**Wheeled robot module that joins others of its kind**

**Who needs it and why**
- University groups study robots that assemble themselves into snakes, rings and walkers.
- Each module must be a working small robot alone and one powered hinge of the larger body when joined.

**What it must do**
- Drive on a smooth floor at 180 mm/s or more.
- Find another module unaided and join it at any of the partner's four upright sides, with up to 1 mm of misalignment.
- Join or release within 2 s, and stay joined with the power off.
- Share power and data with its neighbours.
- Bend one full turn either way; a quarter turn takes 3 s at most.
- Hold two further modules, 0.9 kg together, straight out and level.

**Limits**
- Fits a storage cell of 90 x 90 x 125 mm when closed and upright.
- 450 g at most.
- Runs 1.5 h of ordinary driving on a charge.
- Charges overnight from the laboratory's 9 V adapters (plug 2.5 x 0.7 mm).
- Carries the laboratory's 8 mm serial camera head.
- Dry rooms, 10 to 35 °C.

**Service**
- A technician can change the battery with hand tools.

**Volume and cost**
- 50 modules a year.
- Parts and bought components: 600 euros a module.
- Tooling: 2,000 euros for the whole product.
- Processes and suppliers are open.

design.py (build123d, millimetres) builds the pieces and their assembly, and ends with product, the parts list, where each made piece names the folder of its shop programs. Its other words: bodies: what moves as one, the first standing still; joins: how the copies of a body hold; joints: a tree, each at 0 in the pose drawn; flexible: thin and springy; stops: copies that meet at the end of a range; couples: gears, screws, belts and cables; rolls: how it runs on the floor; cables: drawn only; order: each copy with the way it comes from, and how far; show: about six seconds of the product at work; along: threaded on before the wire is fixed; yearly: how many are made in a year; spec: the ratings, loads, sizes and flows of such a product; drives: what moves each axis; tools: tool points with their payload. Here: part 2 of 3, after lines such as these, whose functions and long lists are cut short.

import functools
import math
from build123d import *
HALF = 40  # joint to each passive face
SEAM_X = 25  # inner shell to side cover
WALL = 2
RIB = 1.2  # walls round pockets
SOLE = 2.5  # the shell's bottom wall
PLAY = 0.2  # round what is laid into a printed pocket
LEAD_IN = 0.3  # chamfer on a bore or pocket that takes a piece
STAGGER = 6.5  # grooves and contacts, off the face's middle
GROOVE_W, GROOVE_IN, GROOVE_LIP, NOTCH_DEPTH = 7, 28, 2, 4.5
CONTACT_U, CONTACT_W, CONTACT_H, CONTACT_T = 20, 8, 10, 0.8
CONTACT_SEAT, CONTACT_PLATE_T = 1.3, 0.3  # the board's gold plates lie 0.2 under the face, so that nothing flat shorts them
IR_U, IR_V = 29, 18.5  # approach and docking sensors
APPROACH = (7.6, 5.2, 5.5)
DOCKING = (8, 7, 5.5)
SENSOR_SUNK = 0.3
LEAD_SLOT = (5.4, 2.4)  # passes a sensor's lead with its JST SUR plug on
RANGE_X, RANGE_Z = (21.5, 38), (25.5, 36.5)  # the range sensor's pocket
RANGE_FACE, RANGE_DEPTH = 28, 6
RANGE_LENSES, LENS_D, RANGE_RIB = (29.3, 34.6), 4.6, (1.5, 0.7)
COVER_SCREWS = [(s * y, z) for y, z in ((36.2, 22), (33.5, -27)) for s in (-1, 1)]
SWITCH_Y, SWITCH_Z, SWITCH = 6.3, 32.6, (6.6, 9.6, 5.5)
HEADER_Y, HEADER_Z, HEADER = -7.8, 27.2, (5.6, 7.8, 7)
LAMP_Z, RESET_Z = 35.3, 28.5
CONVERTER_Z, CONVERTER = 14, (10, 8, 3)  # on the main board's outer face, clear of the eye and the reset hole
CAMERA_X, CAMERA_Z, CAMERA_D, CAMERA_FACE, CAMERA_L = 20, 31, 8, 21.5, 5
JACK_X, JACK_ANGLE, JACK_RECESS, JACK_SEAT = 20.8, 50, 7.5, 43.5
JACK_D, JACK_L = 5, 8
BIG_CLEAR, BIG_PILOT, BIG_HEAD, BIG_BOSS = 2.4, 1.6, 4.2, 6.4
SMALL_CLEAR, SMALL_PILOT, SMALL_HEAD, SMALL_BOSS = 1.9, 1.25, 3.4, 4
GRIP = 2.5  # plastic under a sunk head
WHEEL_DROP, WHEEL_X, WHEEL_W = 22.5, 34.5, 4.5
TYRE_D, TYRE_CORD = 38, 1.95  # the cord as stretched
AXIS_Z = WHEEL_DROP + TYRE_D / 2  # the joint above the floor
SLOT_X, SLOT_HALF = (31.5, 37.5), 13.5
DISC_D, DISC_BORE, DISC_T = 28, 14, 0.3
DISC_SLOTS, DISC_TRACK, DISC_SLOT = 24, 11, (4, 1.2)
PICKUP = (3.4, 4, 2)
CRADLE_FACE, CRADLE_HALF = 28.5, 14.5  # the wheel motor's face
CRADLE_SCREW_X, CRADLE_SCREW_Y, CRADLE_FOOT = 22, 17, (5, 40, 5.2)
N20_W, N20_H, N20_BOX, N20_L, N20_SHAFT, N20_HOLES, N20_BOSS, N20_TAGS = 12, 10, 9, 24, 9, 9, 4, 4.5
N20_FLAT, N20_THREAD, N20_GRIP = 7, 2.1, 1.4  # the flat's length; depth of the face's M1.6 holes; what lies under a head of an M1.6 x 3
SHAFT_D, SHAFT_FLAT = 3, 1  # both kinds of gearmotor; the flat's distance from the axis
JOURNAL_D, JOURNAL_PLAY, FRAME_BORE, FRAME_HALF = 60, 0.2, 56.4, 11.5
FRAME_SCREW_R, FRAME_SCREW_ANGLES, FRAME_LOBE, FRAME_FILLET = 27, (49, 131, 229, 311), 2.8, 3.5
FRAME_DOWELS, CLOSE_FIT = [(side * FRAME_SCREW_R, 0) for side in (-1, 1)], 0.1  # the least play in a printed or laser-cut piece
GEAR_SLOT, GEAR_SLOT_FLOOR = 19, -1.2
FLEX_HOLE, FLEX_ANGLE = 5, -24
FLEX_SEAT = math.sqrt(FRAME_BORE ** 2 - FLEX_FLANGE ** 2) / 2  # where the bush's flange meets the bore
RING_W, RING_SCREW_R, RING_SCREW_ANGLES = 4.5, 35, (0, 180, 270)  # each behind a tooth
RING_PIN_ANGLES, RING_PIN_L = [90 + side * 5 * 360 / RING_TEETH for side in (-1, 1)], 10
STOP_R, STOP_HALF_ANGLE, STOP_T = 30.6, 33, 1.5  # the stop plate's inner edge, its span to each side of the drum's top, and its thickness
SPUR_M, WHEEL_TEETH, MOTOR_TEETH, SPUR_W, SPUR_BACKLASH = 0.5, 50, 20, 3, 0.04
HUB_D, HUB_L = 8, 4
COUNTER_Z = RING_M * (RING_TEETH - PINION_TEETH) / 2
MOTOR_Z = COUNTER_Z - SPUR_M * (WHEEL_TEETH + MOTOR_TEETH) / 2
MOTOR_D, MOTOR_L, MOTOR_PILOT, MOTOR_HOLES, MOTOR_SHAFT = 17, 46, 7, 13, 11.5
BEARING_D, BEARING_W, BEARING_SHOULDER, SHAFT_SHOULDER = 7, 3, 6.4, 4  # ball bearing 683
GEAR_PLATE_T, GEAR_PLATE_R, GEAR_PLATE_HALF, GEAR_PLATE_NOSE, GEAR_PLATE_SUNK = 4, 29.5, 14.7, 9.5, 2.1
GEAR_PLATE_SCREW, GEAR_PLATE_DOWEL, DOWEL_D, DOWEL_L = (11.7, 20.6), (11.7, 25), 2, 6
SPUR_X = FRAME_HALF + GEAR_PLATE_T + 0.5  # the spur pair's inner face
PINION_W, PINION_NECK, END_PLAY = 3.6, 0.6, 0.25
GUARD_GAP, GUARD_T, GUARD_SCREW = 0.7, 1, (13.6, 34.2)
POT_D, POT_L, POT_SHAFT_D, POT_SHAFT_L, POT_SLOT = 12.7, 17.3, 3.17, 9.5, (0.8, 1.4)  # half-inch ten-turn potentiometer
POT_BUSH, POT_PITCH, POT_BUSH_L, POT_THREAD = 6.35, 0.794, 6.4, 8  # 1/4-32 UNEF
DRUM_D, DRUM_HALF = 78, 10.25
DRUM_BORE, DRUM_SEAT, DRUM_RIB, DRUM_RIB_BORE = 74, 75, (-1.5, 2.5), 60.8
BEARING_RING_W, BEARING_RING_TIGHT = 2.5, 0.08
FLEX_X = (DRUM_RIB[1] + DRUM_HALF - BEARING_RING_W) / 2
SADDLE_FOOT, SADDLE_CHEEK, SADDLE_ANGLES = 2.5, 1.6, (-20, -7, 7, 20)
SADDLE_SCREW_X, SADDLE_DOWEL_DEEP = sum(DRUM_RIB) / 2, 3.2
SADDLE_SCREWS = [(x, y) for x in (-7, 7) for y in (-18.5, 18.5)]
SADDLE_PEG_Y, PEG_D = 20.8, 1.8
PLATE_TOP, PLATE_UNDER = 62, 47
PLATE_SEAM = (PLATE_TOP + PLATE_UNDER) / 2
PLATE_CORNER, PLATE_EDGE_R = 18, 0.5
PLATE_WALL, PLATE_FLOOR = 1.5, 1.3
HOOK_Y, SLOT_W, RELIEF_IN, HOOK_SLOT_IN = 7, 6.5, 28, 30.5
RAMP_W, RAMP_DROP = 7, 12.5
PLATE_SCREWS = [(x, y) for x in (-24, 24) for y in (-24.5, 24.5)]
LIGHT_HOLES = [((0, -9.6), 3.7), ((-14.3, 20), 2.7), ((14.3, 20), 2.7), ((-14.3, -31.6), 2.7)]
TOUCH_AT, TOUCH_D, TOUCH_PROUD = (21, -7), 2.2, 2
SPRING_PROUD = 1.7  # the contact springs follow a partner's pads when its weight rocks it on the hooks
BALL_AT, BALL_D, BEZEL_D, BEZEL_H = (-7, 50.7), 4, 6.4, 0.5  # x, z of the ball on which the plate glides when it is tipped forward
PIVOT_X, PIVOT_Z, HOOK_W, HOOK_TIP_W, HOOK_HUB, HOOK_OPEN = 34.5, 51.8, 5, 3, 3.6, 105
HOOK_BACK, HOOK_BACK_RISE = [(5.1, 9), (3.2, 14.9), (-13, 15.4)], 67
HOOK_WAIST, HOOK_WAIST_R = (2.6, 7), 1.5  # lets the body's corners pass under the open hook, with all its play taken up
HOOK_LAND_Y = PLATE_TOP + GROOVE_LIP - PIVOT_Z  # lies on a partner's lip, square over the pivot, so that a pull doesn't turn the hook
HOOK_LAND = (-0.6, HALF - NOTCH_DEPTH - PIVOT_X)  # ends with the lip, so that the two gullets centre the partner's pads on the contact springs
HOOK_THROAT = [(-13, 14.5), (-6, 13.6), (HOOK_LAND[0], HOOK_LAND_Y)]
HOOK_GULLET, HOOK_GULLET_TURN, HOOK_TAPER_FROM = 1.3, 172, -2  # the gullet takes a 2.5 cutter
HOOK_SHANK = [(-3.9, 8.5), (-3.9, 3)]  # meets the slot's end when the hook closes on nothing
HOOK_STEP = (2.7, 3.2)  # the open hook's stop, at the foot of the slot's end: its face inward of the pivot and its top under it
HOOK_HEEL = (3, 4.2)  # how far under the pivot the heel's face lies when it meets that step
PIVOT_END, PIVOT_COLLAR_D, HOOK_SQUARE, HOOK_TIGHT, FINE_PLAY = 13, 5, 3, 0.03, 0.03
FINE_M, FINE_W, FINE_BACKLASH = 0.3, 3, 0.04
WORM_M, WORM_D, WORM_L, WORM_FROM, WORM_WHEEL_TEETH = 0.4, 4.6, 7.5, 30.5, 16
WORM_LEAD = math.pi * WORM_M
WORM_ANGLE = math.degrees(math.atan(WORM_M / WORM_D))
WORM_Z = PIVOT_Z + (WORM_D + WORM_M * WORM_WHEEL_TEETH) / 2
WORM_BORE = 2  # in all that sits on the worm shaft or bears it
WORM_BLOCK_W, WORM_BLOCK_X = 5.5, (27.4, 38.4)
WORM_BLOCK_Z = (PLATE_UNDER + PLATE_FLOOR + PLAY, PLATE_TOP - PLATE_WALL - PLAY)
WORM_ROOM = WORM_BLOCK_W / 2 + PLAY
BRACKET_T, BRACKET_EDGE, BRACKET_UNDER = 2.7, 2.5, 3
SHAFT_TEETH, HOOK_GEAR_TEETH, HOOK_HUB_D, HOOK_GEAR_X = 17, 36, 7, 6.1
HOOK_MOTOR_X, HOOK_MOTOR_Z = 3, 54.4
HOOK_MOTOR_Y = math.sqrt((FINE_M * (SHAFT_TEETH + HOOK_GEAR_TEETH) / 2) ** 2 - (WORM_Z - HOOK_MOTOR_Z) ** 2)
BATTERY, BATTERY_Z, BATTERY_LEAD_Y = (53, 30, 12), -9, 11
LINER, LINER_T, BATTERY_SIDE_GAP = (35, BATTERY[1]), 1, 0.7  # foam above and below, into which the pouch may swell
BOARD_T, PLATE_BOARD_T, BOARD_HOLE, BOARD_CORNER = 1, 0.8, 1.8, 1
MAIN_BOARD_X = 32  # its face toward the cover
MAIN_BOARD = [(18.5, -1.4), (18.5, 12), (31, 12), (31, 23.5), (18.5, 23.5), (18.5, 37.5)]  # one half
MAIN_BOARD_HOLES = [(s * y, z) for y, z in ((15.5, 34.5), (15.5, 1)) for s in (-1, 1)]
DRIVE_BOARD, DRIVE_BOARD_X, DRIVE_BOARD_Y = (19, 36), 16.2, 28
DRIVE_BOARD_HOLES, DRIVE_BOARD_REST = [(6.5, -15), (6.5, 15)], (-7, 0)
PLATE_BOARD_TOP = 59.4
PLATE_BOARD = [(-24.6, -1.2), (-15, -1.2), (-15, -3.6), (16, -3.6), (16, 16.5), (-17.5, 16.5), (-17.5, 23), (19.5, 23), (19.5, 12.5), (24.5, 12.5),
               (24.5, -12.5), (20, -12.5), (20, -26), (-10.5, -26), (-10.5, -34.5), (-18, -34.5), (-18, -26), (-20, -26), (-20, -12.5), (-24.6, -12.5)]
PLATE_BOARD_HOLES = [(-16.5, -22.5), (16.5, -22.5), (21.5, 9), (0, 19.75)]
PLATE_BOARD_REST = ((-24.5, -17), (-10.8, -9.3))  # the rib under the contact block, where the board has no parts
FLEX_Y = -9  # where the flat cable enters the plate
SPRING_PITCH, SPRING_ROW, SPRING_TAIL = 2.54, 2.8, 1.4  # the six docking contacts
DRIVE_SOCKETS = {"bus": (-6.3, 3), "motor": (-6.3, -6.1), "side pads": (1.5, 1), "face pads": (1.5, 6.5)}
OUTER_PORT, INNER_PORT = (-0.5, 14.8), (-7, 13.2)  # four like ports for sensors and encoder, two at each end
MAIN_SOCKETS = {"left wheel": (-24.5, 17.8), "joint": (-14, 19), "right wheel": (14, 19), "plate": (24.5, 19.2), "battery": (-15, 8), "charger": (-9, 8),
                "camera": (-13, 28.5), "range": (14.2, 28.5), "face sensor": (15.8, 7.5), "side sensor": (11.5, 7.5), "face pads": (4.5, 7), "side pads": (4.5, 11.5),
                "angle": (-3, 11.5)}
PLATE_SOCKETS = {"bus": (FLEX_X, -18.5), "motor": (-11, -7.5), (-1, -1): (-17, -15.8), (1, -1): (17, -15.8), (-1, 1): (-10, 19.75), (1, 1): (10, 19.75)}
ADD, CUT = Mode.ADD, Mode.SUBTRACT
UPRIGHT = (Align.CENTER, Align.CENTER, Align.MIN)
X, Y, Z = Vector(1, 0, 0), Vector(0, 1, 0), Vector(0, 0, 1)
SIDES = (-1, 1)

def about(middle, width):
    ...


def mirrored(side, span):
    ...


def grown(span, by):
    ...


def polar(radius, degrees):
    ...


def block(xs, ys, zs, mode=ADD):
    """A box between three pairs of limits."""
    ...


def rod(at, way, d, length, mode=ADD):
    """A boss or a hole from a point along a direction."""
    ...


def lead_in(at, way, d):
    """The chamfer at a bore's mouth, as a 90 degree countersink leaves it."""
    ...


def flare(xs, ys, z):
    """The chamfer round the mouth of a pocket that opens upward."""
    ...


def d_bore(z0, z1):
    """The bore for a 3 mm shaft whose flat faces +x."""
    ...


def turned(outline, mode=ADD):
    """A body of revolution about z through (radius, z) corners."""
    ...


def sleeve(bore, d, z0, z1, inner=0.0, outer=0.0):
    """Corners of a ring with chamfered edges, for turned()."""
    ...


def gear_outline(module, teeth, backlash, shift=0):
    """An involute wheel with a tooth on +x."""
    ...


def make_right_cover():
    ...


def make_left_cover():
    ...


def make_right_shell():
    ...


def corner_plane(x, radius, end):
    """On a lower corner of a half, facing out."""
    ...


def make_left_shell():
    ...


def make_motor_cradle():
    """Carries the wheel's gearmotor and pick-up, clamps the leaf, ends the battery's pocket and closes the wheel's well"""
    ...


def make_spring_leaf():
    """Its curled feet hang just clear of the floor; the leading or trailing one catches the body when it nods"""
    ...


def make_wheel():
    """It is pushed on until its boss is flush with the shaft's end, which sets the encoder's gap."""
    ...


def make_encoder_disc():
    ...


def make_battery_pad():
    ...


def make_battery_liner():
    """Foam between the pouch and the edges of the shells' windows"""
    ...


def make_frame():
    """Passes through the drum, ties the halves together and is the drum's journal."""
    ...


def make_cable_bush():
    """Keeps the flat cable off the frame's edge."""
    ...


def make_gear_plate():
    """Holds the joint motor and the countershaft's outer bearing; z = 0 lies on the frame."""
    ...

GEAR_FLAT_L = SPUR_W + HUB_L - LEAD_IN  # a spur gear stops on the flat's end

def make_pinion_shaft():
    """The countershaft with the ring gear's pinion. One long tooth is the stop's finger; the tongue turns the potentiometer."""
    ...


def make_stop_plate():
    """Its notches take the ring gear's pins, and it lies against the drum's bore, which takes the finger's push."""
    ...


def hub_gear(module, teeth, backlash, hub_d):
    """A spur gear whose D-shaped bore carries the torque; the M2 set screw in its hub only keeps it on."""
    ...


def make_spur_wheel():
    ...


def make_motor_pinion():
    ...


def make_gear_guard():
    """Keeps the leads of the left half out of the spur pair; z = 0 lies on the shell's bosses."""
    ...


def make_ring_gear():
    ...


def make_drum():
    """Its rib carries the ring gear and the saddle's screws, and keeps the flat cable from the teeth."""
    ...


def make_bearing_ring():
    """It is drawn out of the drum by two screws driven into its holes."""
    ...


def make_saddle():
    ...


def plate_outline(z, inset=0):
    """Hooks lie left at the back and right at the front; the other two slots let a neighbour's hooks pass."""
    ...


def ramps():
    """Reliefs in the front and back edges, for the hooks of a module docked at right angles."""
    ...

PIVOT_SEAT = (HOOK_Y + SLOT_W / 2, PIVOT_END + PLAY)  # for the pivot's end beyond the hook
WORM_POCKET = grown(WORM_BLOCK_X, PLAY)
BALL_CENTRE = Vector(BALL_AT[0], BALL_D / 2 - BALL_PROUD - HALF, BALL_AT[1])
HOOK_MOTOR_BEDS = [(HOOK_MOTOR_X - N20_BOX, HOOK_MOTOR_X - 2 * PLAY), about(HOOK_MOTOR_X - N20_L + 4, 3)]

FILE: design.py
def make_plate_base():
    floor = PLATE_UNDER + PLATE_FLOOR
    motor_y, motor_under = grown(about(HOOK_MOTOR_Y, N20_W), PLAY), HOOK_MOTOR_Z - N20_H / 2 - PLAY
    with BuildPart() as base:
        extrude(plate_outline(PLATE_UNDER), PLATE_SEAM - PLATE_UNDER)
        extrude(plate_outline(floor, PLATE_WALL), PLATE_SEAM - floor, mode=CUT)
        ramps()
        # The ball's bezel and seat
        with Locations(Plane((BALL_AT[0], -HALF, BALL_AT[1]), z_dir=-Y)):
            Cone(BEZEL_D / 2, BEZEL_D / 2 - BEZEL_H, BEZEL_H, align=UPRIGHT)
        rod((BALL_AT[0], -HALF, BALL_AT[1]), Y, BEZEL_D, BALL_D)
        rod(BALL_CENTRE, -Y, BALL_D + CLOSE_FIT, BALL_D, CUT)
        rod(BALL_CENTRE, Y, BALL_D + CLOSE_FIT, BALL_D / 2, CUT)
        for x, y in PLATE_SCREWS:
            rod((x, y, floor), Z, BIG_BOSS - 1, PLATE_SEAM - floor)
            rod((x, y, PLATE_SEAM), -Z, BIG_PILOT, PLATE_SEAM - floor, CUT)
        for x, y in SADDLE_SCREWS:
            rod((x, y, floor), Z, BIG_BOSS, RIB - 0.5)
            rod((x, y, PLATE_UNDER), Z, BIG_CLEAR, GRIP, CUT)
        for x, y in PLATE_BOARD_HOLES:
            rod((x, y, floor), Z, SMALL_BOSS, PLATE_BOARD_TOP - PLATE_BOARD_T - floor)
            rod((x, y, PLATE_BOARD_TOP - PLATE_BOARD_T), -Z, SMALL_PILOT, 5, CUT)
        # A rib, tied to the wall, bears the board against the push of the contact springs
        rest_x, rest_y = PLATE_BOARD_REST
        block(rest_x, rest_y, (floor, PLATE_BOARD_TOP - PLATE_BOARD_T))
        block((-RELIEF_IN, rest_x[0]), rest_y, (floor, PLATE_SEAM))
        block(about(FLEX_X, FLEX_HOLE + 1), about(FLEX_Y, 3), (PLATE_UNDER, floor), CUT)
        # A hole and a slot for the saddle's pegs
        rod((0, -SADDLE_PEG_Y, PLATE_UNDER), Z, PEG_D + PLAY, PLATE_FLOOR, CUT)
        block(about(0, PEG_D + PLAY), about(SADDLE_PEG_Y, PEG_D + 1), (PLATE_UNDER, floor), CUT)
        for side in SIDES:
            # The worm block's pocket, with a well under the wheel, and the pivot's seat
            block(mirrored(side, (WORM_POCKET[0] - RIB, WORM_FROM)), about(0, 2 * HOOK_Y - SLOT_W), (floor, PLATE_SEAM))
            block(mirrored(side, WORM_POCKET), (-WORM_ROOM, WORM_ROOM), (floor, PLATE_SEAM), CUT)
            block(about(side * PIVOT_X, 4), about(0, FINE_W + 2 * PLAY), (floor - 2 * PLAY, floor), CUT)
            block(about(side * PIVOT_X, 6), mirrored(-side, (PIVOT_SEAT[0], PIVOT_SEAT[1] + RIB)), (floor, PLATE_SEAM))
            for d, reach in ((SHAFT_D + 2 * PLAY, PIVOT_SEAT[1]), (PIVOT_COLLAR_D + 2 * PLAY, HOOK_Y)):
                block(about(side * PIVOT_X, d), (0, -side * reach), (PIVOT_Z, PLATE_SEAM), CUT)
                rod((side * PIVOT_X, 0, PIVOT_Z), -side * Y, d, reach, CUT)
            # The step that stops the open hook
            block(mirrored(side, (HOOK_SLOT_IN, PIVOT_X - HOOK_STEP[0])), about(-side * HOOK_Y, SLOT_W), (PLATE_UNDER, PIVOT_Z - HOOK_STEP[1]))
            flare(mirrored(side, WORM_POCKET), (-WORM_ROOM, WORM_ROOM), PLATE_SEAM)
            flare(about(side * PIVOT_X, SHAFT_D + 2 * PLAY), mirrored(-side, (HOOK_Y, PIVOT_SEAT[1])), PLATE_SEAM)
        # The gearmotor's pocket: two beds, a stop under its bracket and a post at its back
        back = HOOK_MOTOR_X - N20_L - PLAY
        for bed in HOOK_MOTOR_BEDS:
            block(bed, grown(motor_y, RIB), (floor, PLATE_SEAM))
            block(bed, motor_y, (motor_under, PLATE_SEAM), CUT)
            flare(bed, motor_y, PLATE_SEAM)
        block((HOOK_MOTOR_X + PLAY, HOOK_MOTOR_X + PLAY + PLATE_WALL), motor_y, (floor, HOOK_MOTOR_Z - BRACKET_UNDER - 2 * PLAY))
        block((back - PLATE_WALL, back), about(HOOK_MOTOR_Y, 5), (floor, HOOK_MOTOR_Z - GRIP))
    return base.part


def make_plate_cover():
    roof, floor = PLATE_TOP - PLATE_WALL, PLATE_UNDER + PLATE_FLOOR + PLAY
    inside, sensor_floor = HALF - PLATE_WALL - PLAY / 2, PLATE_TOP - SENSOR_SUNK - DOCKING[2]
    with BuildPart() as cover:
        extrude(plate_outline(PLATE_SEAM), PLATE_TOP - PLATE_SEAM)
        fillet(cover.faces().sort_by(Axis.Z)[-1].edges(), PLATE_EDGE_R)
        # The room, less what stands in it
        with BuildPart(mode=CUT):
            extrude(plate_outline(PLATE_SEAM, PLATE_WALL), roof - PLATE_SEAM)
            with Locations((0, 0, sensor_floor - RIB)), GridLocations(2 * IR_U, 2 * IR_V, 2, 2):
                Box(DOCKING[0] + 2 * RIB, DOCKING[1] + 2 * RIB, PLATE_TOP, align=UPRIGHT, mode=CUT)
            for x, y in PLATE_SCREWS:
                rod((x, y, PLATE_SEAM), Z, BIG_BOSS, PLATE_TOP, CUT)
            for side in SIDES:
                block(about(side * PIVOT_X, 6), mirrored(-side, grown(PIVOT_SEAT, PLAY)), (PLATE_SEAM, roof), CUT)
                block(mirrored(side, WORM_POCKET), (-WORM_ROOM, WORM_ROOM), (PLATE_SEAM, roof))
        # Tongues that carry the ramps and, with their chamfers, find the base
        for end in SIDES:
            with BuildSketch(Plane.YZ.offset(-end * HOOK_Y)):
                corners = [(RELIEF_IN - RIB, roof), (RELIEF_IN - RIB, floor), (inside - 1, floor), (inside, floor + 1), (inside, roof)]
                Polygon(*((end * y, z) for y, z in corners[::end]), align=None)
            extrude(amount=RAMP_W / 2 + 1, both=True)
        ramps()
        # Openings in the face
        with BuildSketch(Plane.XY.offset(sensor_floor)):
            with GridLocations(2 * IR_U, 2 * IR_V, 2, 2):
                RectangleRounded(DOCKING[0] + 2 * PLAY, DOCKING[1] + 2 * PLAY, 2)
        extrude(amount=PLATE_TOP - sensor_floor, mode=CUT)
        with BuildSketch(Plane.XY.offset(sensor_floor)), GridLocations(2 * IR_U, 2 * IR_V, 2, 2):
            SlotOverall(*LEAD_SLOT)
        extrude(amount=-RIB, mode=CUT)
        for (x, y), d in (*LIGHT_HOLES, (TOUCH_AT, TOUCH_D + 3 * PLAY)):
            rod((x, y, roof), Z, d, PLATE_WALL, CUT)
        block(about(-CONTACT_U, CONTACT_W + 2 * PLAY), about(-STAGGER, CONTACT_H + 2 * PLAY), (roof, PLATE_TOP), CUT)
        for x, y in PLATE_SCREWS:
            rod((x, y, PLATE_SEAM), Z, BIG_CLEAR, GRIP, CUT)
            rod((x, y, PLATE_SEAM + GRIP), Z, BIG_HEAD, PLATE_TOP, CUT)
        # Keepers over the pivots' ends and the motor, and room for the heads of the board's screws
        for side in SIDES:
            block(about(side * PIVOT_X, SHAFT_D), mirrored(-side, (PIVOT_SEAT[0], PIVOT_END)), (PIVOT_Z + SHAFT_D / 2 + CLOSE_FIT, PLATE_SEAM))
        motor_side = HOOK_MOTOR_Y + N20_W / 2 + PLAY
        for bed in HOOK_MOTOR_BEDS:
            block(bed, (WORM_ROOM, motor_side), (HOOK_MOTOR_Z + N20_H / 2 + PLAY, roof))
            block(bed, (motor_side, motor_side + RIB), (PLATE_SEAM + PLAY, roof))
        for x, y in PLATE_BOARD_HOLES:
            rod((x, y, roof), Z, SMALL_BOSS, 0.5, CUT)
    return cover.part


def hook_outline():
    """About its pivot, closed: x outward, y up."""
    heel = [Vector(-HOOK_STEP[0], -drop).rotate(Axis.Z, HOOK_OPEN + 1) for drop in HOOK_HEEL]
    with BuildSketch(mode=Mode.PRIVATE) as outline:
        with BuildLine():
            hub = CenterArc((0, 0), HOOK_HUB, 180, 120)
            Polyline(hub @ 1, *heel)
            FilletPolyline(heel[-1], HOOK_WAIST, HOOK_BACK[0], radius=HOOK_WAIST_R)
            back = TangentArc(*HOOK_BACK[:2], tangent=polar(1, HOOK_BACK_RISE))
            TangentArc(*HOOK_BACK[1:], tangent=back % 1)
            Line(HOOK_BACK[-1], HOOK_THROAT[0])
            ThreePointArc(*HOOK_THROAT)
            land = Line(*((x, HOOK_LAND_Y) for x in HOOK_LAND))
            gullet = JernArc(land @ 1, land % 1, HOOK_GULLET, -HOOK_GULLET_TURN)
            Polyline(gullet @ 1, *HOOK_SHANK, hub @ 0)
        make_face()
    return outline.sketch


def make_hook():
    """It narrows toward the tip, to find a groove that is off line."""
    tip_x, finger_from = HOOK_BACK[-1][0], HOOK_THROAT[-1][1]
    with BuildPart() as hook:
        extrude(hook_outline(), HOOK_W / 2, both=True)
        Box(HOOK_SQUARE, HOOK_SQUARE, HOOK_W, mode=CUT)
        for side in SIDES:
            with BuildSketch(Plane.XZ.offset(-finger_from)):
                Polygon((HOOK_TAPER_FROM, side * HOOK_W / 2), (tip_x, side * HOOK_TIP_W / 2), (tip_x, side * HOOK_W / 2), align=None)
            extrude(amount=-finger_from, mode=CUT)
    return hook.part


# ======== Hook drive
PIVOT_COLLAR = (WORM_BLOCK_W / 2 + PLAY / 2, HOOK_Y - HOOK_W / 2)
PIVOT_SQUARE_TO, PIVOT_FLAT_TO = HOOK_Y + HOOK_W / 2, (FINE_W + PLAY) / 2


def pivot_profile():
    """(radius, z) from the worm block's far side, past the collar, to the end in the base."""
    journal, collar, start = (SHAFT_D - FINE_PLAY) / 2, PIVOT_COLLAR_D / 2, -WORM_BLOCK_W / 2
    return [(journal - LEAD_IN, start), (journal, start + LEAD_IN), (journal, PIVOT_COLLAR[0]), (collar, PIVOT_COLLAR[0]), (collar, PIVOT_SQUARE_TO - collar + journal),
            (journal, PIVOT_SQUARE_TO), (journal, PIVOT_END - LEAD_IN), (journal - LEAD_IN, PIVOT_END)]


def make_hook_pivot():
    """A flat for the worm wheel and a square for the hook time the one to the other; the hook is pushed on up to the collar."""
    profile = pivot_profile()
    with BuildPart() as pivot:
        turned([(0, profile[0][1]), *profile, (0, PIVOT_END)])
        block((SHAFT_FLAT - FINE_PLAY / 2, SHAFT_D), about(0, SHAFT_D), (profile[0][1], PIVOT_FLAT_TO), CUT)
        with BuildSketch(Plane.XY.offset(PIVOT_COLLAR[1])):
            Circle(PIVOT_COLLAR_D)
            Rectangle(HOOK_SQUARE + HOOK_TIGHT, HOOK_SQUARE + HOOK_TIGHT, mode=CUT)
        extrude(amount=HOOK_W, mode=CUT)
    return pivot.part


WORM_GROOVE_TIP = WORM_LEAD / 2 + FINE_BACKLASH - 2.5 * WORM_M * math.tan(math.radians(20))


def worm(left):
    """A single-start worm with a groove on +x where it meets its wheel."""
    tip, root = WORM_D / 2 + WORM_M, WORM_D / 2 - 1.25 * WORM_M
    mouth = WORM_GROOVE_TIP / 2 + (tip + 0.1 - root) * math.tan(math.radians(20))
    with BuildPart() as groove:
        with BuildLine() as turn:
            Helix(WORM_LEAD, WORM_LEAD, WORM_D / 2, lefthand=left)
        with BuildSketch(Plane.XZ):
            Polygon((root, -WORM_GROOVE_TIP / 2), (tip + 0.1, -mouth), (tip + 0.1, mouth), (root, WORM_GROOVE_TIP / 2), align=None)
        sweep(path=turn.line, is_frenet=True)
    with BuildPart() as screw:
        with Locations(Rot(0, 0, 90)):
            Cylinder(tip, WORM_L, align=UPRIGHT)
        for k in range(-4, 4):
            with Locations((0, 0, PIVOT_X - WORM_FROM + k * WORM_LEAD)):
                add(groove.part, mode=CUT)
        Hole(WORM_BORE / 2)
        lead_in((0, 0, 0), Z, WORM_BORE)
    return screw.part


def make_left_worm():
    """Right-hand thread."""
    return worm(left=False)


def make_right_worm():
    """Left-hand thread: the hooks close toward each other, and the two thrusts cancel in the shaft."""
    return worm(left=True)


def worm_wheel(hand):
    # Helical teeth without a throat, which bed in on the worm by a few thousandths
    twist = hand * math.degrees(FINE_W * math.tan(math.radians(WORM_ANGLE)) / (WORM_M * WORM_WHEEL_TEETH / 2))
    start = Pos(0, 0, -FINE_W / 2) * Rot(0, 0, -twist / 2) * gear_outline(WORM_M, WORM_WHEEL_TEETH, FINE_BACKLASH)
    with BuildPart() as wheel:
        add(Solid.extrude_linear_with_rotation(start.face(), (0, 0, 0), (0, 0, FINE_W), twist))
        d_bore(-FINE_W / 2, FINE_W / 2)
        lead_in((0, 0, FINE_W / 2), -Z, SHAFT_D)
    return wheel.part


def make_left_worm_wheel():
    return worm_wheel(1)


def make_right_worm_wheel():
    return worm_wheel(-1)


def make_worm_shaft():
    """Pinion and worms slide on and are bonded with retaining compound, the worms flush with its ends."""
    with BuildPart() as shaft:
        turned(sleeve(0, WORM_BORE - FINE_PLAY, -WORM_FROM - WORM_L, WORM_FROM + WORM_L, outer=LEAD_IN))
    return shaft.part


def make_worm_block():
    """Bears a hook's pivot and one end of the worm shaft, and so sets the worm's depth in its wheel; about the pivot, x outward, y up."""
    back, face, end = (x - PIVOT_X for x in (WORM_BLOCK_X[0], WORM_FROM - END_PLAY, WORM_BLOCK_X[1]))
    low, seam, high = (z - PIVOT_Z for z in (WORM_BLOCK_Z[0], PLATE_SEAM, WORM_BLOCK_Z[1]))
    with BuildPart() as fork:
        with BuildSketch():
            Polygon((back, low), (end, low), (end, seam), (face, seam), (face, high), (back, high), align=None)
            Circle(SHAFT_D / 2, mode=CUT)
        extrude(amount=WORM_BLOCK_W / 2, both=True)
        block((face, end), (low, seam), about(0, FINE_W + PLAY), CUT)
        rod((back, WORM_Z - PIVOT_Z, 0), X, WORM_BORE, face - back, CUT)
        lead_in((back, WORM_Z - PIVOT_Z, 0), X, WORM_BORE)
        lead_in((0, 0, WORM_BLOCK_W / 2), -Z, SHAFT_D)
    return fork.part


BRACKET_BORE, BRACKET_SHAFT_BORE = (-HOOK_MOTOR_Y, WORM_Z - HOOK_MOTOR_Z), 2.05  # acetal wants more play than bronze


def bracket_outline():
    with BuildSketch(mode=Mode.PRIVATE) as outline:
        with Locations((BRACKET_BORE[0] - BRACKET_EDGE, -BRACKET_UNDER)):
            RectangleRounded(N20_HOLES / 2 - BRACKET_BORE[0] + 2 * BRACKET_EDGE, BRACKET_UNDER + BRACKET_BORE[1] + BRACKET_EDGE, BRACKET_EDGE, align=Align.MIN)
    return outline.sketch


def make_motor_bracket():
    """Lies on the gearmotor's face and bears the worm shaft beside its pinion, so that the spur pair keeps its distance."""
    with BuildPart() as bracket:
        extrude(bracket_outline(), BRACKET_T)
        rod((0, 0, 0), Z, N20_BOSS + FINE_PLAY, BRACKET_T, CUT)
        rod((*BRACKET_BORE, 0), Z, BRACKET_SHAFT_BORE, BRACKET_T, CUT)
        lead_in((*BRACKET_BORE, BRACKET_T), -Z, BRACKET_SHAFT_BORE)
        with Locations((0, 0, BRACKET_T)), GridLocations(N20_HOLES, 0, 2, 1):
            CounterBoreHole(1.8 / 2, SMALL_HEAD / 2, BRACKET_T - N20_GRIP)
    return bracket.part


def make_shaft_pinion():
    with BuildPart() as pinion:
        extrude(gear_outline(FINE_M, SHAFT_TEETH, FINE_BACKLASH), FINE_W)
        Hole(WORM_BORE / 2)
        lead_in((0, 0, 0), Z, WORM_BORE)
    return pinion.part


def make_hook_gear():
    return hub_gear(FINE_M, HOOK_GEAR_TEETH, FINE_BACKLASH, HOOK_HUB_D)


# ======== Bare boards; their parts face +z
def board(corners, holes, thickness):
    with BuildPart() as bare:
        with BuildSketch() as outline:
            Polygon(*corners, align=None)
            fillet(outline.vertices(), BOARD_CORNER)
            for at, d in holes:
                with Locations(at):
                    Circle(d / 2, mode=CUT)
        extrude(amount=thickness, dir=Z)
    return bare.part


def rectangle(wide, high):
    return [(-wide / 2, -high / 2), (wide / 2, -high / 2), (wide / 2, high / 2), (-wide / 2, high / 2)]


def make_main_board():
    return board([*MAIN_BOARD, *((-u, v) for u, v in reversed(MAIN_BOARD))], [(at, BOARD_HOLE) for at in MAIN_BOARD_HOLES], BOARD_T)


def make_drive_board():
    return board(rectangle(*DRIVE_BOARD), [(at, BOARD_HOLE) for at in DRIVE_BOARD_HOLES], BOARD_T)


def make_plate_board():
    """It hangs with its parts downward, so its own y is the plate's -y"""
    holes = [*((at, BOARD_HOLE) for at in PLATE_BOARD_HOLES), (TOUCH_AT, TOUCH_D + PLAY)]
    return board([(x, -y) for x, y in PLATE_BOARD], [((x, -y), d) for (x, y), d in holes], PLATE_BOARD_T)


def make_contact_board():
    with BuildPart() as bare:
        Box(CONTACT_W, CONTACT_H, CONTACT_T, align=UPRIGHT)
    return bare.part


# ======== Bought parts
def make_pan_screw(d, length, head_d, head_h, point=0.0):
    """A cross-recessed pan head; with a point it cuts its own thread."""
    tip = [(0.1 * d, -length), (d / 2, point - length)] if point else [(0.38 * d, -length), (d / 2, 0.12 * d - length)]
    with BuildPart() as screw:
        turned([(0, -length), *tip, (d / 2, 0), (head_d / 2, 0), (head_d / 2, 0.5 * head_h), (0.44 * head_d, 0.8 * head_h), (0.32 * head_d, head_h), (0, head_h)])
        with Locations((0, 0, 0.4 * head_h)), PolarLocations(0, 2, angular_range=180):
            Box(0.5 * head_d, 0.12 * head_d, head_h, align=UPRIGHT, mode=CUT)
    return screw.part


def make_socket_screw(d, length, head_d, head_h, key):
    """A cap screw, or without a head a set screw."""
    with BuildPart() as screw:
        turned([(0, -length), (0.38 * d, -length), (d / 2, 0.12 * d - length), (d / 2, 0), (0, 0)])
        if head_h:
            rod((0, 0, 0), Z, head_d, head_h)
        with BuildSketch(Plane.XY.offset(head_h)):
            RegularPolygon(key / 2, 6, major_radius=False)
        extrude(amount=-0.55 * d, mode=CUT)
    return screw.part


def make_ring(bore, d, width, edge=0.0):
    with BuildPart() as ring:
        turned(sleeve(bore, d, 0, width, outer=edge))
    return ring.part


def make_tyre():
    with BuildPart() as tyre:
        Torus((TYRE_D - TYRE_CORD) / 2, TYRE_CORD / 2)
    return tyre.part


def make_small_gearmotor():
    """N20: flat-sided can, open gearbox between brass plates, two M1.6 holes in the face at z = 0."""
    with BuildPart() as motor:
        with BuildSketch(Plane.XY.offset(-N20_L)):
            Circle(N20_W / 2)
            Rectangle(N20_W, N20_H, mode=Mode.INTERSECT)
        extrude(amount=N20_L - N20_BOX)
        for plate in ((-N20_BOX, -8), (-5.2, -4.5), (-N20_THREAD, 0)):
            block(about(0, N20_W), about(0, N20_H), plate)
        rod((0, 0, -N20_BOX), Z, 6.5, N20_BOX)
        rod((0, 0, 0), Z, N20_BOSS, 0.7)
        rod((0, 0, 0.7), -Z, SHAFT_D + 0.04, 4.7, CUT)
        for side in SIDES:
            rod((side * 4.6, side * 3.6, -N20_BOX), Z, 2.2, N20_BOX)
            rod((side * N20_HOLES / 2, 0, 0), -Z, 1.6, N20_THREAD, CUT)
            block(about(side * N20_TAGS, 0.4), about(0, 1.5), (-N20_L - 1.5, -N20_L))
    return motor.part


def make_joint_gearmotor():
    """Planetary gearhead, motor and Hall encoder in line; two M2 holes in the face at z = 0."""
    with BuildPart() as motor:
        rod((0, 0, 0), -Z, MOTOR_D - 1, 27)
        rod((0, 0, -27), -Z, MOTOR_D, MOTOR_L - 27)
        rod((0, 0, 0), Z, MOTOR_PILOT - 0.02, 1.5)
        rod((0, 0, 1.5), -Z, SHAFT_D + 0.04, 5.5, CUT)
        for side in SIDES:
            rod((side * MOTOR_HOLES / 2, 0, 0), -Z, 2, 4, CUT)
    return motor.part


def make_output_shaft(length, flat):
    with BuildPart() as shaft:
        rod((0, 0, -4), Z, SHAFT_D - 0.01, length + 4)
        block((SHAFT_FLAT, SHAFT_D), about(0, SHAFT_D), (length - flat, length), CUT)
    return shaft.part


def make_potentiometer():
    """Its threaded bush stands on the mounting face at z = 0."""
    with BuildPart() as case:
        rod((0, 0, 0), -Z, POT_D, POT_L)
        rod((0, 0, 0), Z, POT_BUSH, POT_BUSH_L)
        chamfer(case.edges().filter_by(GeomType.CIRCLE).sort_by(Axis.Z)[-1], 0.4)
        rod((0, 0, POT_BUSH_L), -Z, POT_SHAFT_D + FINE_PLAY, POT_BUSH_L + 4, CUT)
    return case.part


def make_potentiometer_shaft():
    with BuildPart() as shaft:
        rod((0, 0, -4), Z, POT_SHAFT_D, POT_SHAFT_L + 4)
        block(about(0, 2 * POT_SHAFT_D), about(0, POT_SLOT[0]), (POT_SHAFT_L - POT_SLOT[1], POT_SHAFT_L), CUT)
    return shaft.part


def make_ball():
    with BuildPart() as ball:
        Sphere(BALL_D / 2)
    return ball.part


def make_battery():
    with BuildPart() as pack:
        Box(*BATTERY)
        fillet(pack.edges().filter_by(Axis.X), 1.5)
    return pack.part


def make_infrared_pair(size, corner):
    """Emitter and phototransistor side by side in a black case, which stands on z = 0."""
    wide, high, deep = size
    with BuildPart() as sensor:
        with BuildSketch():
            RectangleRounded(wide, high, corner)
        extrude(amount=deep)
        with Locations((0, 0, deep - 1.4)), GridLocations(3.6, 0, 2, 1):
            Cylinder(1.5, 1.4, align=UPRIGHT, mode=CUT)
            Sphere(1.3)
    return sensor.part


def make_range_sensor():
    """Two 4.6 mm lenses at one end of a black case, the amplifier's trimmer at the other, and a rib round it between them."""
    wide, high, middle = RANGE_X[1] - RANGE_X[0] - 2 * PLAY, RANGE_Z[1] - RANGE_Z[0] - 2 * PLAY, sum(RANGE_X) / 2
    with BuildPart() as sensor:
        Box(wide, high - RANGE_RIB[1], RANGE_DEPTH, align=UPRIGHT)
        block(about(SEAM_X - middle, RANGE_RIB[0]), about(0, high), (0, RANGE_DEPTH))
        block((RANGE_LENSES[0] - middle - 3, wide / 2 - 0.6), about(0, high - 3), (RANGE_DEPTH - 2, RANGE_DEPTH), CUT)
        with Locations(*((x - middle, 0, RANGE_DEPTH - 2) for x in RANGE_LENSES)):
            Sphere(LENS_D / 2)
        rod((2.3 - wide / 2, 0, RANGE_DEPTH), -Z, 2.4, 0.6, CUT)
    return sensor.part


def make_box(size):
    with BuildPart() as box:
        Box(*size, align=UPRIGHT)
    return box.part


def make_camera():
    with BuildPart() as camera:
        rod((0, 0, 0), -Z, CAMERA_D - 0.1, CAMERA_L)
        with Locations((0, 0, -0.8)):
            Cone(1, 2.5, 0.8, align=UPRIGHT, mode=CUT)
    return camera.part


def make_charging_socket():
    with BuildPart() as socket:
        turned([(0.35, 0), (0, 0), (0, -JACK_L), (JACK_D / 2, -JACK_L), (JACK_D / 2, 0), (3, 0), (3, 0.8), (1.3, 0.8), (1.3, -6), (0.35, -6)])
    return socket.part


def make_power_switch():
    with BuildPart() as switch:
        Box(*SWITCH, align=UPRIGHT)
        block(about(0, 2.5), (0, 2.5), (SWITCH[2], SWITCH[2] + 2))
    return switch.part


def make_programming_socket():
    with BuildPart() as socket:
        Box(*HEADER, align=UPRIGHT)
        with Locations((0, 0, HEADER[2] - 4)), GridLocations(2, 2, 2, 3):
            Box(0.9, 0.9, 4, align=UPRIGHT, mode=CUT)
    return socket.part


def make_lamp():
    with BuildPart() as lamp:
        block(about(0, 3), about(0, 0.5), (-2.5, 0))
        rod((0, 0, 0), Z, 3.8, 1)
        rod((0, 0, 1), Z, 3, 2.7)
        with Locations((0, 0, 3.7)):
            Sphere(1.49)
    return lamp.part


def make_contact_block():
    """Six gold-plated springs in two rows, as for a phone's battery."""
    high = PLATE_TOP - PLATE_BOARD_TOP
    with BuildPart() as contacts:
        Box(CONTACT_W, CONTACT_H, high, align=UPRIGHT)
        with Locations((0, 0, high - 0.8)), GridLocations(SPRING_PITCH, 2 * SPRING_ROW, 3, 2):
            Box(1.6, 3.6, 0.8, align=UPRIGHT, mode=CUT)
        with GridLocations(SPRING_PITCH, 2 * SPRING_TAIL, 3, 2):
            Box(1.2, 0.4, high, align=UPRIGHT, mode=CUT)
    return contacts.part


def make_contact_spring():
    tail, top = 0.8 + PLATE_BOARD_TOP - PLATE_TOP, 0.8 + SPRING_PROUD
    with BuildPart() as spring:
        with BuildSketch(Plane.YZ):
            with BuildLine():
                Polyline((-1.6, tail), (-1.6, 0.2), (0, top), (0.6, top), (1.6, 0.7), (1.4, 0.6), (0.5, top - 0.2), (0.1, top - 0.2), (-1.2, 0.2), (-1.2, tail), close=True)
            make_face()
        extrude(amount=0.6, both=True)
    return spring.part


def make_touch_switch():
    """It hangs under the board; its plunger passes through board and cover."""
    with BuildPart() as switch:
        block(about(0, 5), about(0, 5), (-3, 0))
        rod((0, 0, 0), Z, TOUCH_D, PLATE_TOP + TOUCH_PROUD - PLATE_BOARD_TOP + PLATE_BOARD_T)
        fillet(switch.edges().sort_by(Axis.Z)[-1], 0.6)
    return switch.part


# ======== Places
def facing(at, z_dir, x_dir=None):
    return Plane(at, x_dir=x_dir, z_dir=z_dir).location


def spoke(degrees):
    """A direction across the main joint, from +y toward +z."""
    return Vector(0, *polar(1, degrees))


def set_screw_in(place, z):
    """An M2 x 3 set screw on the flat of a shaft that lies along a piece's z."""
    return place * facing((SHAFT_FLAT + 3, 0, z), X)


TO_SHAFT = math.degrees(math.atan2(WORM_Z - HOOK_MOTOR_Z, -HOOK_MOTOR_Y))
HOOK_GEAR_TURN = TO_SHAFT + 11.5 * 360 / HOOK_GEAR_TEETH  # a gap faces the pinion, the set screw points down
JOINT = Pos(0, 0, AXIS_Z)
LEFT, RIGHT = JOINT * Rot(0, 0, 180), JOINT
HALVES = (LEFT, RIGHT)
BAYS = [half * facing((DRIVE_BOARD_X, end * DRIVE_BOARD_Y, 0), X, end * Y) for half, end in ((LEFT, 1), (RIGHT, 1), (RIGHT, -1))]  # left wheel, right wheel, joint
MAIN_BOARD_AT = LEFT * facing((MAIN_BOARD_X, 0, 0), -X, -Y)
PLATE_BOARD_AT = JOINT * facing((0, 0, PLATE_BOARD_TOP), -Z, X)

if __name__ == "__main__":
    big_screw = make_pan_screw(2, 8, 3.8, 1.66, 1.6)
    small_screw, motor_screw = make_pan_screw(1.6, 5, 3.04, 1.33, 1.28), make_pan_screw(1.6, 3, 3.2, 1.3)
    frame_screw, cap_screw = make_pan_screw(2.5, 6, 5, 2.1), make_socket_screw(2, 5, 3.8, 2, 1.5)
    set_screw, dowel = make_socket_screw(2, 3, 0, 0, 0.9), make_ring(0, DOWEL_D, DOWEL_L, 0.2)
    inner_ring, outer_ring = make_ring(SHAFT_D, 4.3, BEARING_W), make_ring(4.6, BEARING_D, BEARING_W)
    small_motor, small_output = make_small_gearmotor(), make_output_shaft(N20_SHAFT, N20_FLAT)
    cradle, leaf, wheel, disc, tyre, pad = make_motor_cradle(), make_spring_leaf(), make_wheel(), make_encoder_disc(), make_tyre(), make_battery_pad()
    approach, docking, ranging, pickup = make_infrared_pair(APPROACH, 0.4), make_infrared_pair(DOCKING, 1.8), make_range_sensor(), make_box(PICKUP)
    contact_board, drive_board, bearing_ring, contact_spring = make_contact_board(), make_drive_board(), make_bearing_ring(), make_contact_spring()
    hook, pivot, worm_block, liner = make_hook(), make_hook_pivot(), make_worm_block(), make_battery_liner()
    ring_pin = make_ring(0, DOWEL_D, RING_PIN_L, 0.2)

    across = lambda x: JOINT * facing((x, 0, 0), X, Y)
    gear_plate_at = LEFT * facing((FRAME_HALF, 0, 0), X, Y)
    counter = lambda x, flat=Z: JOINT * facing((x, 0, COUNTER_Z), -X, flat)
    joint_output = lambda x: JOINT * facing((x, 0, MOTOR_Z), -X, spoke(180 / MOTOR_TEETH))
    bearings = (counter(GEAR_SLOT_FLOOR + BEARING_W), counter(-FRAME_HALF))
    axle = lambda half, x: half * facing((x, 0, -WHEEL_DROP), X, -Z)
    sensor_floor = HALF - SENSOR_SUNK - APPROACH[2]
    pivots = [JOINT * facing((side * PIVOT_X, 0, PIVOT_Z), -side * Y, Z) for side in SIDES]
    along_shaft = lambda side, x: JOINT * facing((side * x, 0, WORM_Z), side * X, -Z)
    hook_motor_at = JOINT * facing((HOOK_MOTOR_X, HOOK_MOTOR_Y, HOOK_MOTOR_Z), X, Y)

    hook_output = lambda x: JOINT * facing((x, HOOK_MOTOR_Y, HOOK_MOTOR_Z), X, spoke(HOOK_GEAR_TURN))
    on_main_board = lambda y, z: LEFT * facing((MAIN_BOARD_X, y, z), X, Y)
    contacts_at = JOINT * Pos(-CONTACT_U, -STAGGER, PLATE_BOARD_TOP)

    assembly = Compound(children=[
        across(0) * make_frame(),  # Frame-1
        JOINT * facing(FLEX_X * X + FLEX_SEAT * spoke(FLEX_ANGLE), spoke(FLEX_ANGLE)) * make_cable_bush(),  # Cable bush-1
        LEFT * make_left_shell(),  # Left shell-1
        RIGHT * make_right_shell(),  # Right shell-1
        LEFT * make_left_cover(),  # Left cover-1
        RIGHT * make_right_cover(),  # Right cover-1
        *[half * facing((FRAME_HALF + WALL, *polar(FRAME_SCREW_R, a)), X) * frame_screw for half in HALVES for a in FRAME_SCREW_ANGLES],  # Frame screw
        *[half * facing((SEAM_X + GRIP, y, z), X) * big_screw for half in HALVES for y, z in COVER_SCREWS],  # Cover screw
        *[half * cradle for half in HALVES],  # Motor cradle
        *[half * Pos(CRADLE_SCREW_X, 0, SOLE - HALF) * leaf for half in HALVES],  # Spring leaf
        *[half * facing((CRADLE_SCREW_X, end * CRADLE_SCREW_Y, SOLE - RIB + 0.1 - HALF), -Z) * small_screw for half in HALVES for end in SIDES],  # Cradle screw
        *[half * facing((CRADLE_FACE, 0, -WHEEL_DROP), X, Y) * small_motor for half in HALVES],  # Wheel gearmotor
        *[axle(half, CRADLE_FACE) * small_output for half in HALVES],  # Wheel gearmotor shaft
        *[half * facing((CRADLE_FACE + N20_GRIP, end * N20_HOLES / 2, -WHEEL_DROP), X) * motor_screw for half in HALVES for end in SIDES],  # Wheel motor screw
        *[axle(half, WHEEL_X) * wheel for half in HALVES],  # Wheel
        *[axle(half, WHEEL_X) * tyre for half in HALVES],  # Tyre
        *[axle(half, WHEEL_X - WHEEL_W / 2 - DISC_T) * disc for half in HALVES],  # Encoder disc
        *[set_screw_in(axle(half, WHEEL_X), 0) * set_screw for half in HALVES],  # Wheel set screw
        *[half * facing((SLOT_X[0] - PICKUP[2], DISC_TRACK, -WHEEL_DROP), X, Y) * pickup for half in HALVES],  # Encoder pick-up
        JOINT * Pos(0, 0, BATTERY_Z) * make_battery(),  # Battery-1
        *[JOINT * facing((0, 0, BATTERY_Z + side * BATTERY[2] / 2), side * Z, X) * liner for side in SIDES],  # Battery liner
        *[half * facing((CRADLE_FACE, 0, BATTERY_Z), -X, Y) * pad for half in HALVES],  # Battery pad
        gear_plate_at * make_gear_plate(),  # Gear plate-1
        *[gear_plate_at * Pos(side * GEAR_PLATE_DOWEL[0], GEAR_PLATE_DOWEL[1], -DOWEL_L / 2) * dowel for side in SIDES],  # Dowel
        *[half * facing((FRAME_HALF + WALL, *at), -X) * dowel for half in HALVES for at in FRAME_DOWELS],  # Shell dowel
        *[gear_plate_at * Pos(side * y, z, GEAR_PLATE_T - GEAR_PLATE_SUNK) * cap_screw for y, z in (GEAR_PLATE_SCREW, (MOTOR_HOLES / 2, MOTOR_Z)) for side in SIDES],  # Gear plate screw
        gear_plate_at * Pos(0, MOTOR_Z, 0) * make_joint_gearmotor(),  # Joint gearmotor-1
        joint_output(-FRAME_HALF) * make_output_shaft(MOTOR_SHAFT, GEAR_FLAT_L),  # Joint gearmotor shaft-1
        joint_output(-SPUR_X) * make_motor_pinion(),  # Motor pinion-1
        counter(GEAR_SLOT_FLOOR + BEARING_W, -Z) * make_pinion_shaft(),  # Pinion shaft-1
        counter(FRAME_HALF) * make_potentiometer(),  # Potentiometer-1
        counter(FRAME_HALF) * make_potentiometer_shaft(),  # Potentiometer shaft-1
        counter(-SPUR_X) * make_spur_wheel(),  # Spur wheel-1
        *[set_screw_in(at, SPUR_W + HUB_L / 2) * set_screw for at in (joint_output(-SPUR_X), counter(-SPUR_X), hook_output(HOOK_GEAR_X))],  # Gear set screw
        LEFT * facing((SPUR_X, 0, 0), X, Y) * make_gear_guard(),  # Gear guard-1
        *[LEFT * facing((SPUR_X + RIB, end * GUARD_SCREW[0], GUARD_SCREW[1]), X) * small_screw for end in SIDES],  # Guard screw
        *[at * inner_ring for at in bearings],  # Bearing inner ring
        *[at * outer_ring for at in bearings],  # Bearing outer ring
        across(0) * make_drum(),  # Drum-1
        across(DRUM_RIB[0] - RING_W) * make_ring_gear(),  # Ring gear-1
        *[JOINT * facing((DRUM_RIB[0] - RING_W, *polar(RING_SCREW_R, a)), -X) * big_screw for a in RING_SCREW_ANGLES],  # Ring gear screw
        *[half * facing((DRUM_HALF - BEARING_RING_W, 0, 0), X, Y) * bearing_ring for half in HALVES],  # Bearing ring
        *[JOINT * facing((DRUM_RIB[1], *polar(RING_SCREW_R, a)), -X) * ring_pin for a in RING_PIN_ANGLES],  # Ring pin
        across(DRUM_RIB[0] - RING_W - STOP_T) * make_stop_plate(),  # Stop plate-1
        JOINT * make_saddle(),  # Saddle-1
        JOINT * Pos(SADDLE_SCREW_X, 0, DRUM_D / 2 - SADDLE_DOWEL_DEEP) * dowel,  # Saddle dowel-1
        *[JOINT * facing(spoke(90 + a) * (DRUM_D / 2 + SADDLE_FOOT) + SADDLE_SCREW_X * X, spoke(90 + a)) * big_screw for a in SADDLE_ANGLES],  # Saddle screw
        JOINT * make_plate_base(),  # Plate base-1
        JOINT * make_plate_cover(),  # Plate cover-1
        *[JOINT * Pos(x, y, PLATE_UNDER + PLATE_FLOOR + RIB - 0.5) * big_screw for x, y in SADDLE_SCREWS],  # Base screw
        *[JOINT * Pos(x, y, PLATE_SEAM + GRIP) * big_screw for x, y in PLATE_SCREWS],  # Plate screw
        JOINT * Pos(BALL_CENTRE) * make_ball(),  # Glide ball-1
        *[JOINT * facing((side * PIVOT_X, -side * HOOK_Y, PIVOT_Z), -side * Y, side * X) * hook for side in SIDES],  # Hook
        *[at * pivot for at in pivots],  # Hook pivot
        pivots[0] * make_left_worm_wheel(),  # Left worm wheel-1
        pivots[1] * make_right_worm_wheel(),  # Right worm wheel-1
        along_shaft(1, 0) * make_worm_shaft(),  # Worm shaft-1
        along_shaft(-1, WORM_FROM) * make_left_worm(),  # Left worm-1
        along_shaft(1, WORM_FROM) * make_right_worm(),  # Right worm-1
        *[JOINT * facing((side * PIVOT_X, 0, PIVOT_Z), -side * Y, side * X) * worm_block for side in SIDES],  # Worm block
        JOINT * facing((HOOK_GEAR_X, 0, WORM_Z), X, -spoke(TO_SHAFT)) * make_shaft_pinion(),  # Shaft pinion-1
        hook_motor_at * small_motor,  # Hook gearmotor-1
        hook_motor_at * make_motor_bracket(),  # Motor bracket-1
        *[hook_motor_at * Pos(side * N20_HOLES / 2, 0, N20_GRIP) * motor_screw for side in SIDES],  # Hook motor screw
        hook_output(HOOK_MOTOR_X) * small_output,  # Hook gearmotor shaft-1
        hook_output(HOOK_GEAR_X) * make_hook_gear(),  # Hook gear-1
        MAIN_BOARD_AT * make_main_board(),  # Main board-1
        *[at * drive_board for at in BAYS],  # Drive board
        PLATE_BOARD_AT * make_plate_board(),  # Plate board-1
        *[MAIN_BOARD_AT * Pos(u, v, BOARD_T) * small_screw for u, v in MAIN_BOARD_HOLES],  # Main board screw
        *[at * Pos(u, v, BOARD_T) * small_screw for at in BAYS for u, v in DRIVE_BOARD_HOLES],  # Drive board screw
        *[JOINT * Pos(x, y, PLATE_BOARD_TOP) * small_screw for x, y in PLATE_BOARD_HOLES],  # Plate board screw
        *[half * facing((CONTACT_U, end * (HALF - CONTACT_SEAT), end * STAGGER), end * Y, X) * contact_board for half in HALVES for end in SIDES],  # Contact board
        *[half * facing((HALF - CONTACT_SEAT, end * CONTACT_U, -end * STAGGER), X, end * Y) * contact_board for half in HALVES for end in SIDES],  # Contact board
        *[half * facing((IR_U, end * sensor_floor, -IR_V), end * Y, X) * approach for half in HALVES for end in SIDES],  # Approach sensor
        *[half * facing((sensor_floor, end * IR_U, -IR_V), X, Y) * approach for half in HALVES for end in SIDES],  # Approach sensor
        *[half * facing((sum(RANGE_X) / 2, end * (RANGE_FACE - RANGE_DEPTH), sum(RANGE_Z) / 2), end * Y, X) * ranging for half in HALVES for end in SIDES],  # Range sensor
        *[JOINT * Pos(i * IR_U, j * IR_V, PLATE_TOP - SENSOR_SUNK - DOCKING[2]) * docking for i in SIDES for j in SIDES],  # Docking sensor
        LEFT * facing((CAMERA_X, CAMERA_FACE, CAMERA_Z), Y) * make_camera(),  # Camera-1
        LEFT * corner_plane(JACK_X, JACK_SEAT, 1).location * make_charging_socket(),  # Charging socket-1
        on_main_board(SWITCH_Y, SWITCH_Z) * make_power_switch(),  # Power switch-1
        on_main_board(HEADER_Y, HEADER_Z) * make_programming_socket(),  # Programming socket-1
        on_main_board(HEADER_Y, LAMP_Z) * Pos(0, 0, 2.5) * make_lamp(),  # Status lamp-1
        on_main_board(0, CONVERTER_Z) * make_box(CONVERTER),  # Charge converter-1
        contacts_at * make_contact_block(),  # Contact block-1
        *[contacts_at * Rot(0, 0, turn) * Pos(k * SPRING_PITCH, SPRING_ROW, PLATE_TOP - PLATE_BOARD_TOP - 0.8) * contact_spring for turn in (0, 180) for k in (-1, 0, 1)],  # Contact spring
        JOINT * Pos(*TOUCH_AT, PLATE_BOARD_TOP - PLATE_BOARD_T) * make_touch_switch(),  # Touch switch-1
    ])


# ======== Cables, each given by its corners in the coordinates of the half that it lies in
# Leads are drawn by their shortest way. Those that reach a cover are cut 40 longer, so that it can be laid aside plugged in
# All come with their plugs on. A bead of silicone holds the flat cable where it enters frame and drum
LEAD, WIRE, BATTERY_LEAD, FLAT_CABLE = 0.39, 0.8, 1.2, 0.3  # thicknesses: AWG 32 ribbon for JST SUR, AWG 28 for SH, AWG 24 for PH, and FFC
SOCKET_H, BATTERY_SOCKET_H, FLAT_MOUTH, FLAT_ABOVE = 2.3, 5.7, 4.4, 1
BEND = 3.3  # radius, in thicknesses
BUS_CORES = 8
LOOP_TURN = 280  # where the flat cable doubles back between frame and drum; at either stop at least 24 degrees of it are to spare


def bent(corners, d, place=JOINT, body="body"):
    """The ends of the straight runs, with their directions, once each corner is rounded."""
    points = [(place * Pos(*corner)).position for corner in corners]
    ways = [(b - a).normalized() for a, b in zip(points, points[1:])]
    runs = [(points[0], ways[0])]
    for corner, before, after in zip(points[1:], ways, ways[1:]):
        back = BEND * d * math.tan(math.radians(before.get_angle(after)) / 2)
        runs += [(corner - before * back, before), (corner + after * back, after)]
    return [[body, list(at), list(way)] for at, way in (*runs, (points[-1], ways[-1]))]


def cable(corners, cores, place=JOINT, body="body", d=LEAD, colour="#555a60"):
    return {"d": d, "cores": cores, "finish": f"{colour} plastic", "through": bent(corners, d, place, body)}


def into_bay(y, z, rise=5):
    """The last two corners of a lead that drops into a drive board's socket."""
    top = DRIVE_BOARD_X + BOARD_T + SOCKET_H
    return [(top + rise, y, z), (top, y, z)]


def bay_socket(name, end):
    u, v = DRIVE_SOCKETS[name]
    return end * (DRIVE_BOARD_Y + u), end * v


def bay_port(port, end, up):
    return end * (DRIVE_BOARD_Y + port[0]), up * port[1]


def into_main(name, rise=4, high=SOCKET_H):
    (u, v), top = MAIN_SOCKETS[name], MAIN_BOARD_X - BOARD_T - high
    return [(top - rise, -u, v), (top, -u, v)]


def into_plate(name, drop=4.8):
    top = PLATE_BOARD_TOP - PLATE_BOARD_T - SOCKET_H
    return [(*PLATE_SOCKETS[name], top - drop), (*PLATE_SOCKETS[name], top)]


def corner_cables(half, end):
    """Each corner's three sensors and two contact boards go to its drive board, or to the main board where it has none."""
    floor, back, range_z = HALF - SENSOR_SUNK - APPROACH[2], HALF - CONTACT_SEAT, sum(RANGE_Z) / 2
    face_sensor, side_sensor = (IR_U, end * floor, -IR_V), (floor, end * IR_U, -IR_V)
    face_pads, side_pads = (CONTACT_U, end * back, end * STAGGER), (back, end * CONTACT_U, -end * STAGGER)
    ranging = [(GROOVE_IN, end * (RANGE_FACE - RANGE_DEPTH), range_z), (GROOVE_IN, end * 18.5, range_z)]
    if half is LEFT and end < 0:
        ways = [[face_sensor, (IR_U, -24, -IR_V), (24, -17, -12), *into_main("face sensor", 4)],
                [side_sensor, (32, -IR_U, -IR_V), (22, -IR_U, -14), (22, -18, -10), (22, -17, 2), *into_main("side sensor", 5)],
                [*ranging, (22, -18.5, 33), *into_main("range", 6.5)],
                [face_pads, (CONTACT_U, -19, -STAGGER), (CONTACT_U, -15, -0.5), (25, -9, 0), *into_main("face pads")],
                [side_pads, (26.5, -CONTACT_U, STAGGER), (25, -18, 12), *into_main("side pads")]]
    else:
        ways = [[face_sensor, (IR_U, end * 27.5, -IR_V), *into_bay(*bay_port(OUTER_PORT, end, -1))],
                [side_sensor, (31.5, end * IR_U, -IR_V), *into_bay(*bay_port(INNER_PORT, end, -1), 3)],
                [*ranging, (26, end * 18.5, 22), (26, end * 27.5, 21), *into_bay(*bay_port(OUTER_PORT, end, 1))],
                [face_pads, (CONTACT_U, end * 36.5, end * STAGGER), (25.5, end * 34.5, end * STAGGER), *into_bay(*bay_socket("face pads", end), 6)],
                [side_pads, (31, end * CONTACT_U, -end * STAGGER), (26, end * 23.5, 0), *into_bay(*bay_socket("side pads", end))]]
    return [cable(way, cores, half) for way, cores in zip(ways, (4, 4, 4, 5, 5))]


def wheel_cables(half):
    """The motor's two wires lie between its can and the battery."""
    tag_x, gap_z = CRADLE_FACE - N20_L - 0.8, BATTERY_Z - BATTERY[2] / 2 - LINER_T - 0.75
    y, z = bay_socket("motor", 1)
    wires = [cable([(tag_x, k * N20_TAGS, 0.75 - WHEEL_DROP), (tag_x, k * N20_TAGS, gap_z), (15, 7.5 + k, gap_z), (24.5, 18.5 + k, gap_z), *into_bay(y, z - k / 2, 4.5 - k / 2)], 1, half, d=WIRE, colour=colour)
             for k, colour in ((1, "#b3261e"), (-1, "#18191a"))]
    pickup = [(SLOT_X[0] - PICKUP[2], DISC_TRACK, -WHEEL_DROP), (25.5, DISC_TRACK, -WHEEL_DROP), (26, 17, -18), (23, 17, 8), *into_bay(*bay_port(INNER_PORT, 1, 1), 3.5)]
    return [*wires, cable(pickup, 4, half)]


def bus_cable(name, end):
    """From the main board through the frame, beside the joint motor, to a drive board in the right half."""
    (x0, y0, z0), (x1, _, _) = into_main(name, 6)
    return cable([(-x1, -y0, z0), (-x0, -y0, z0), (-17, end * 12.5, 10), (25, end * 12.5, end + 1), *into_bay(*bay_socket("bus", end))], BUS_CORES, d=WIRE, colour="#9a9da1")
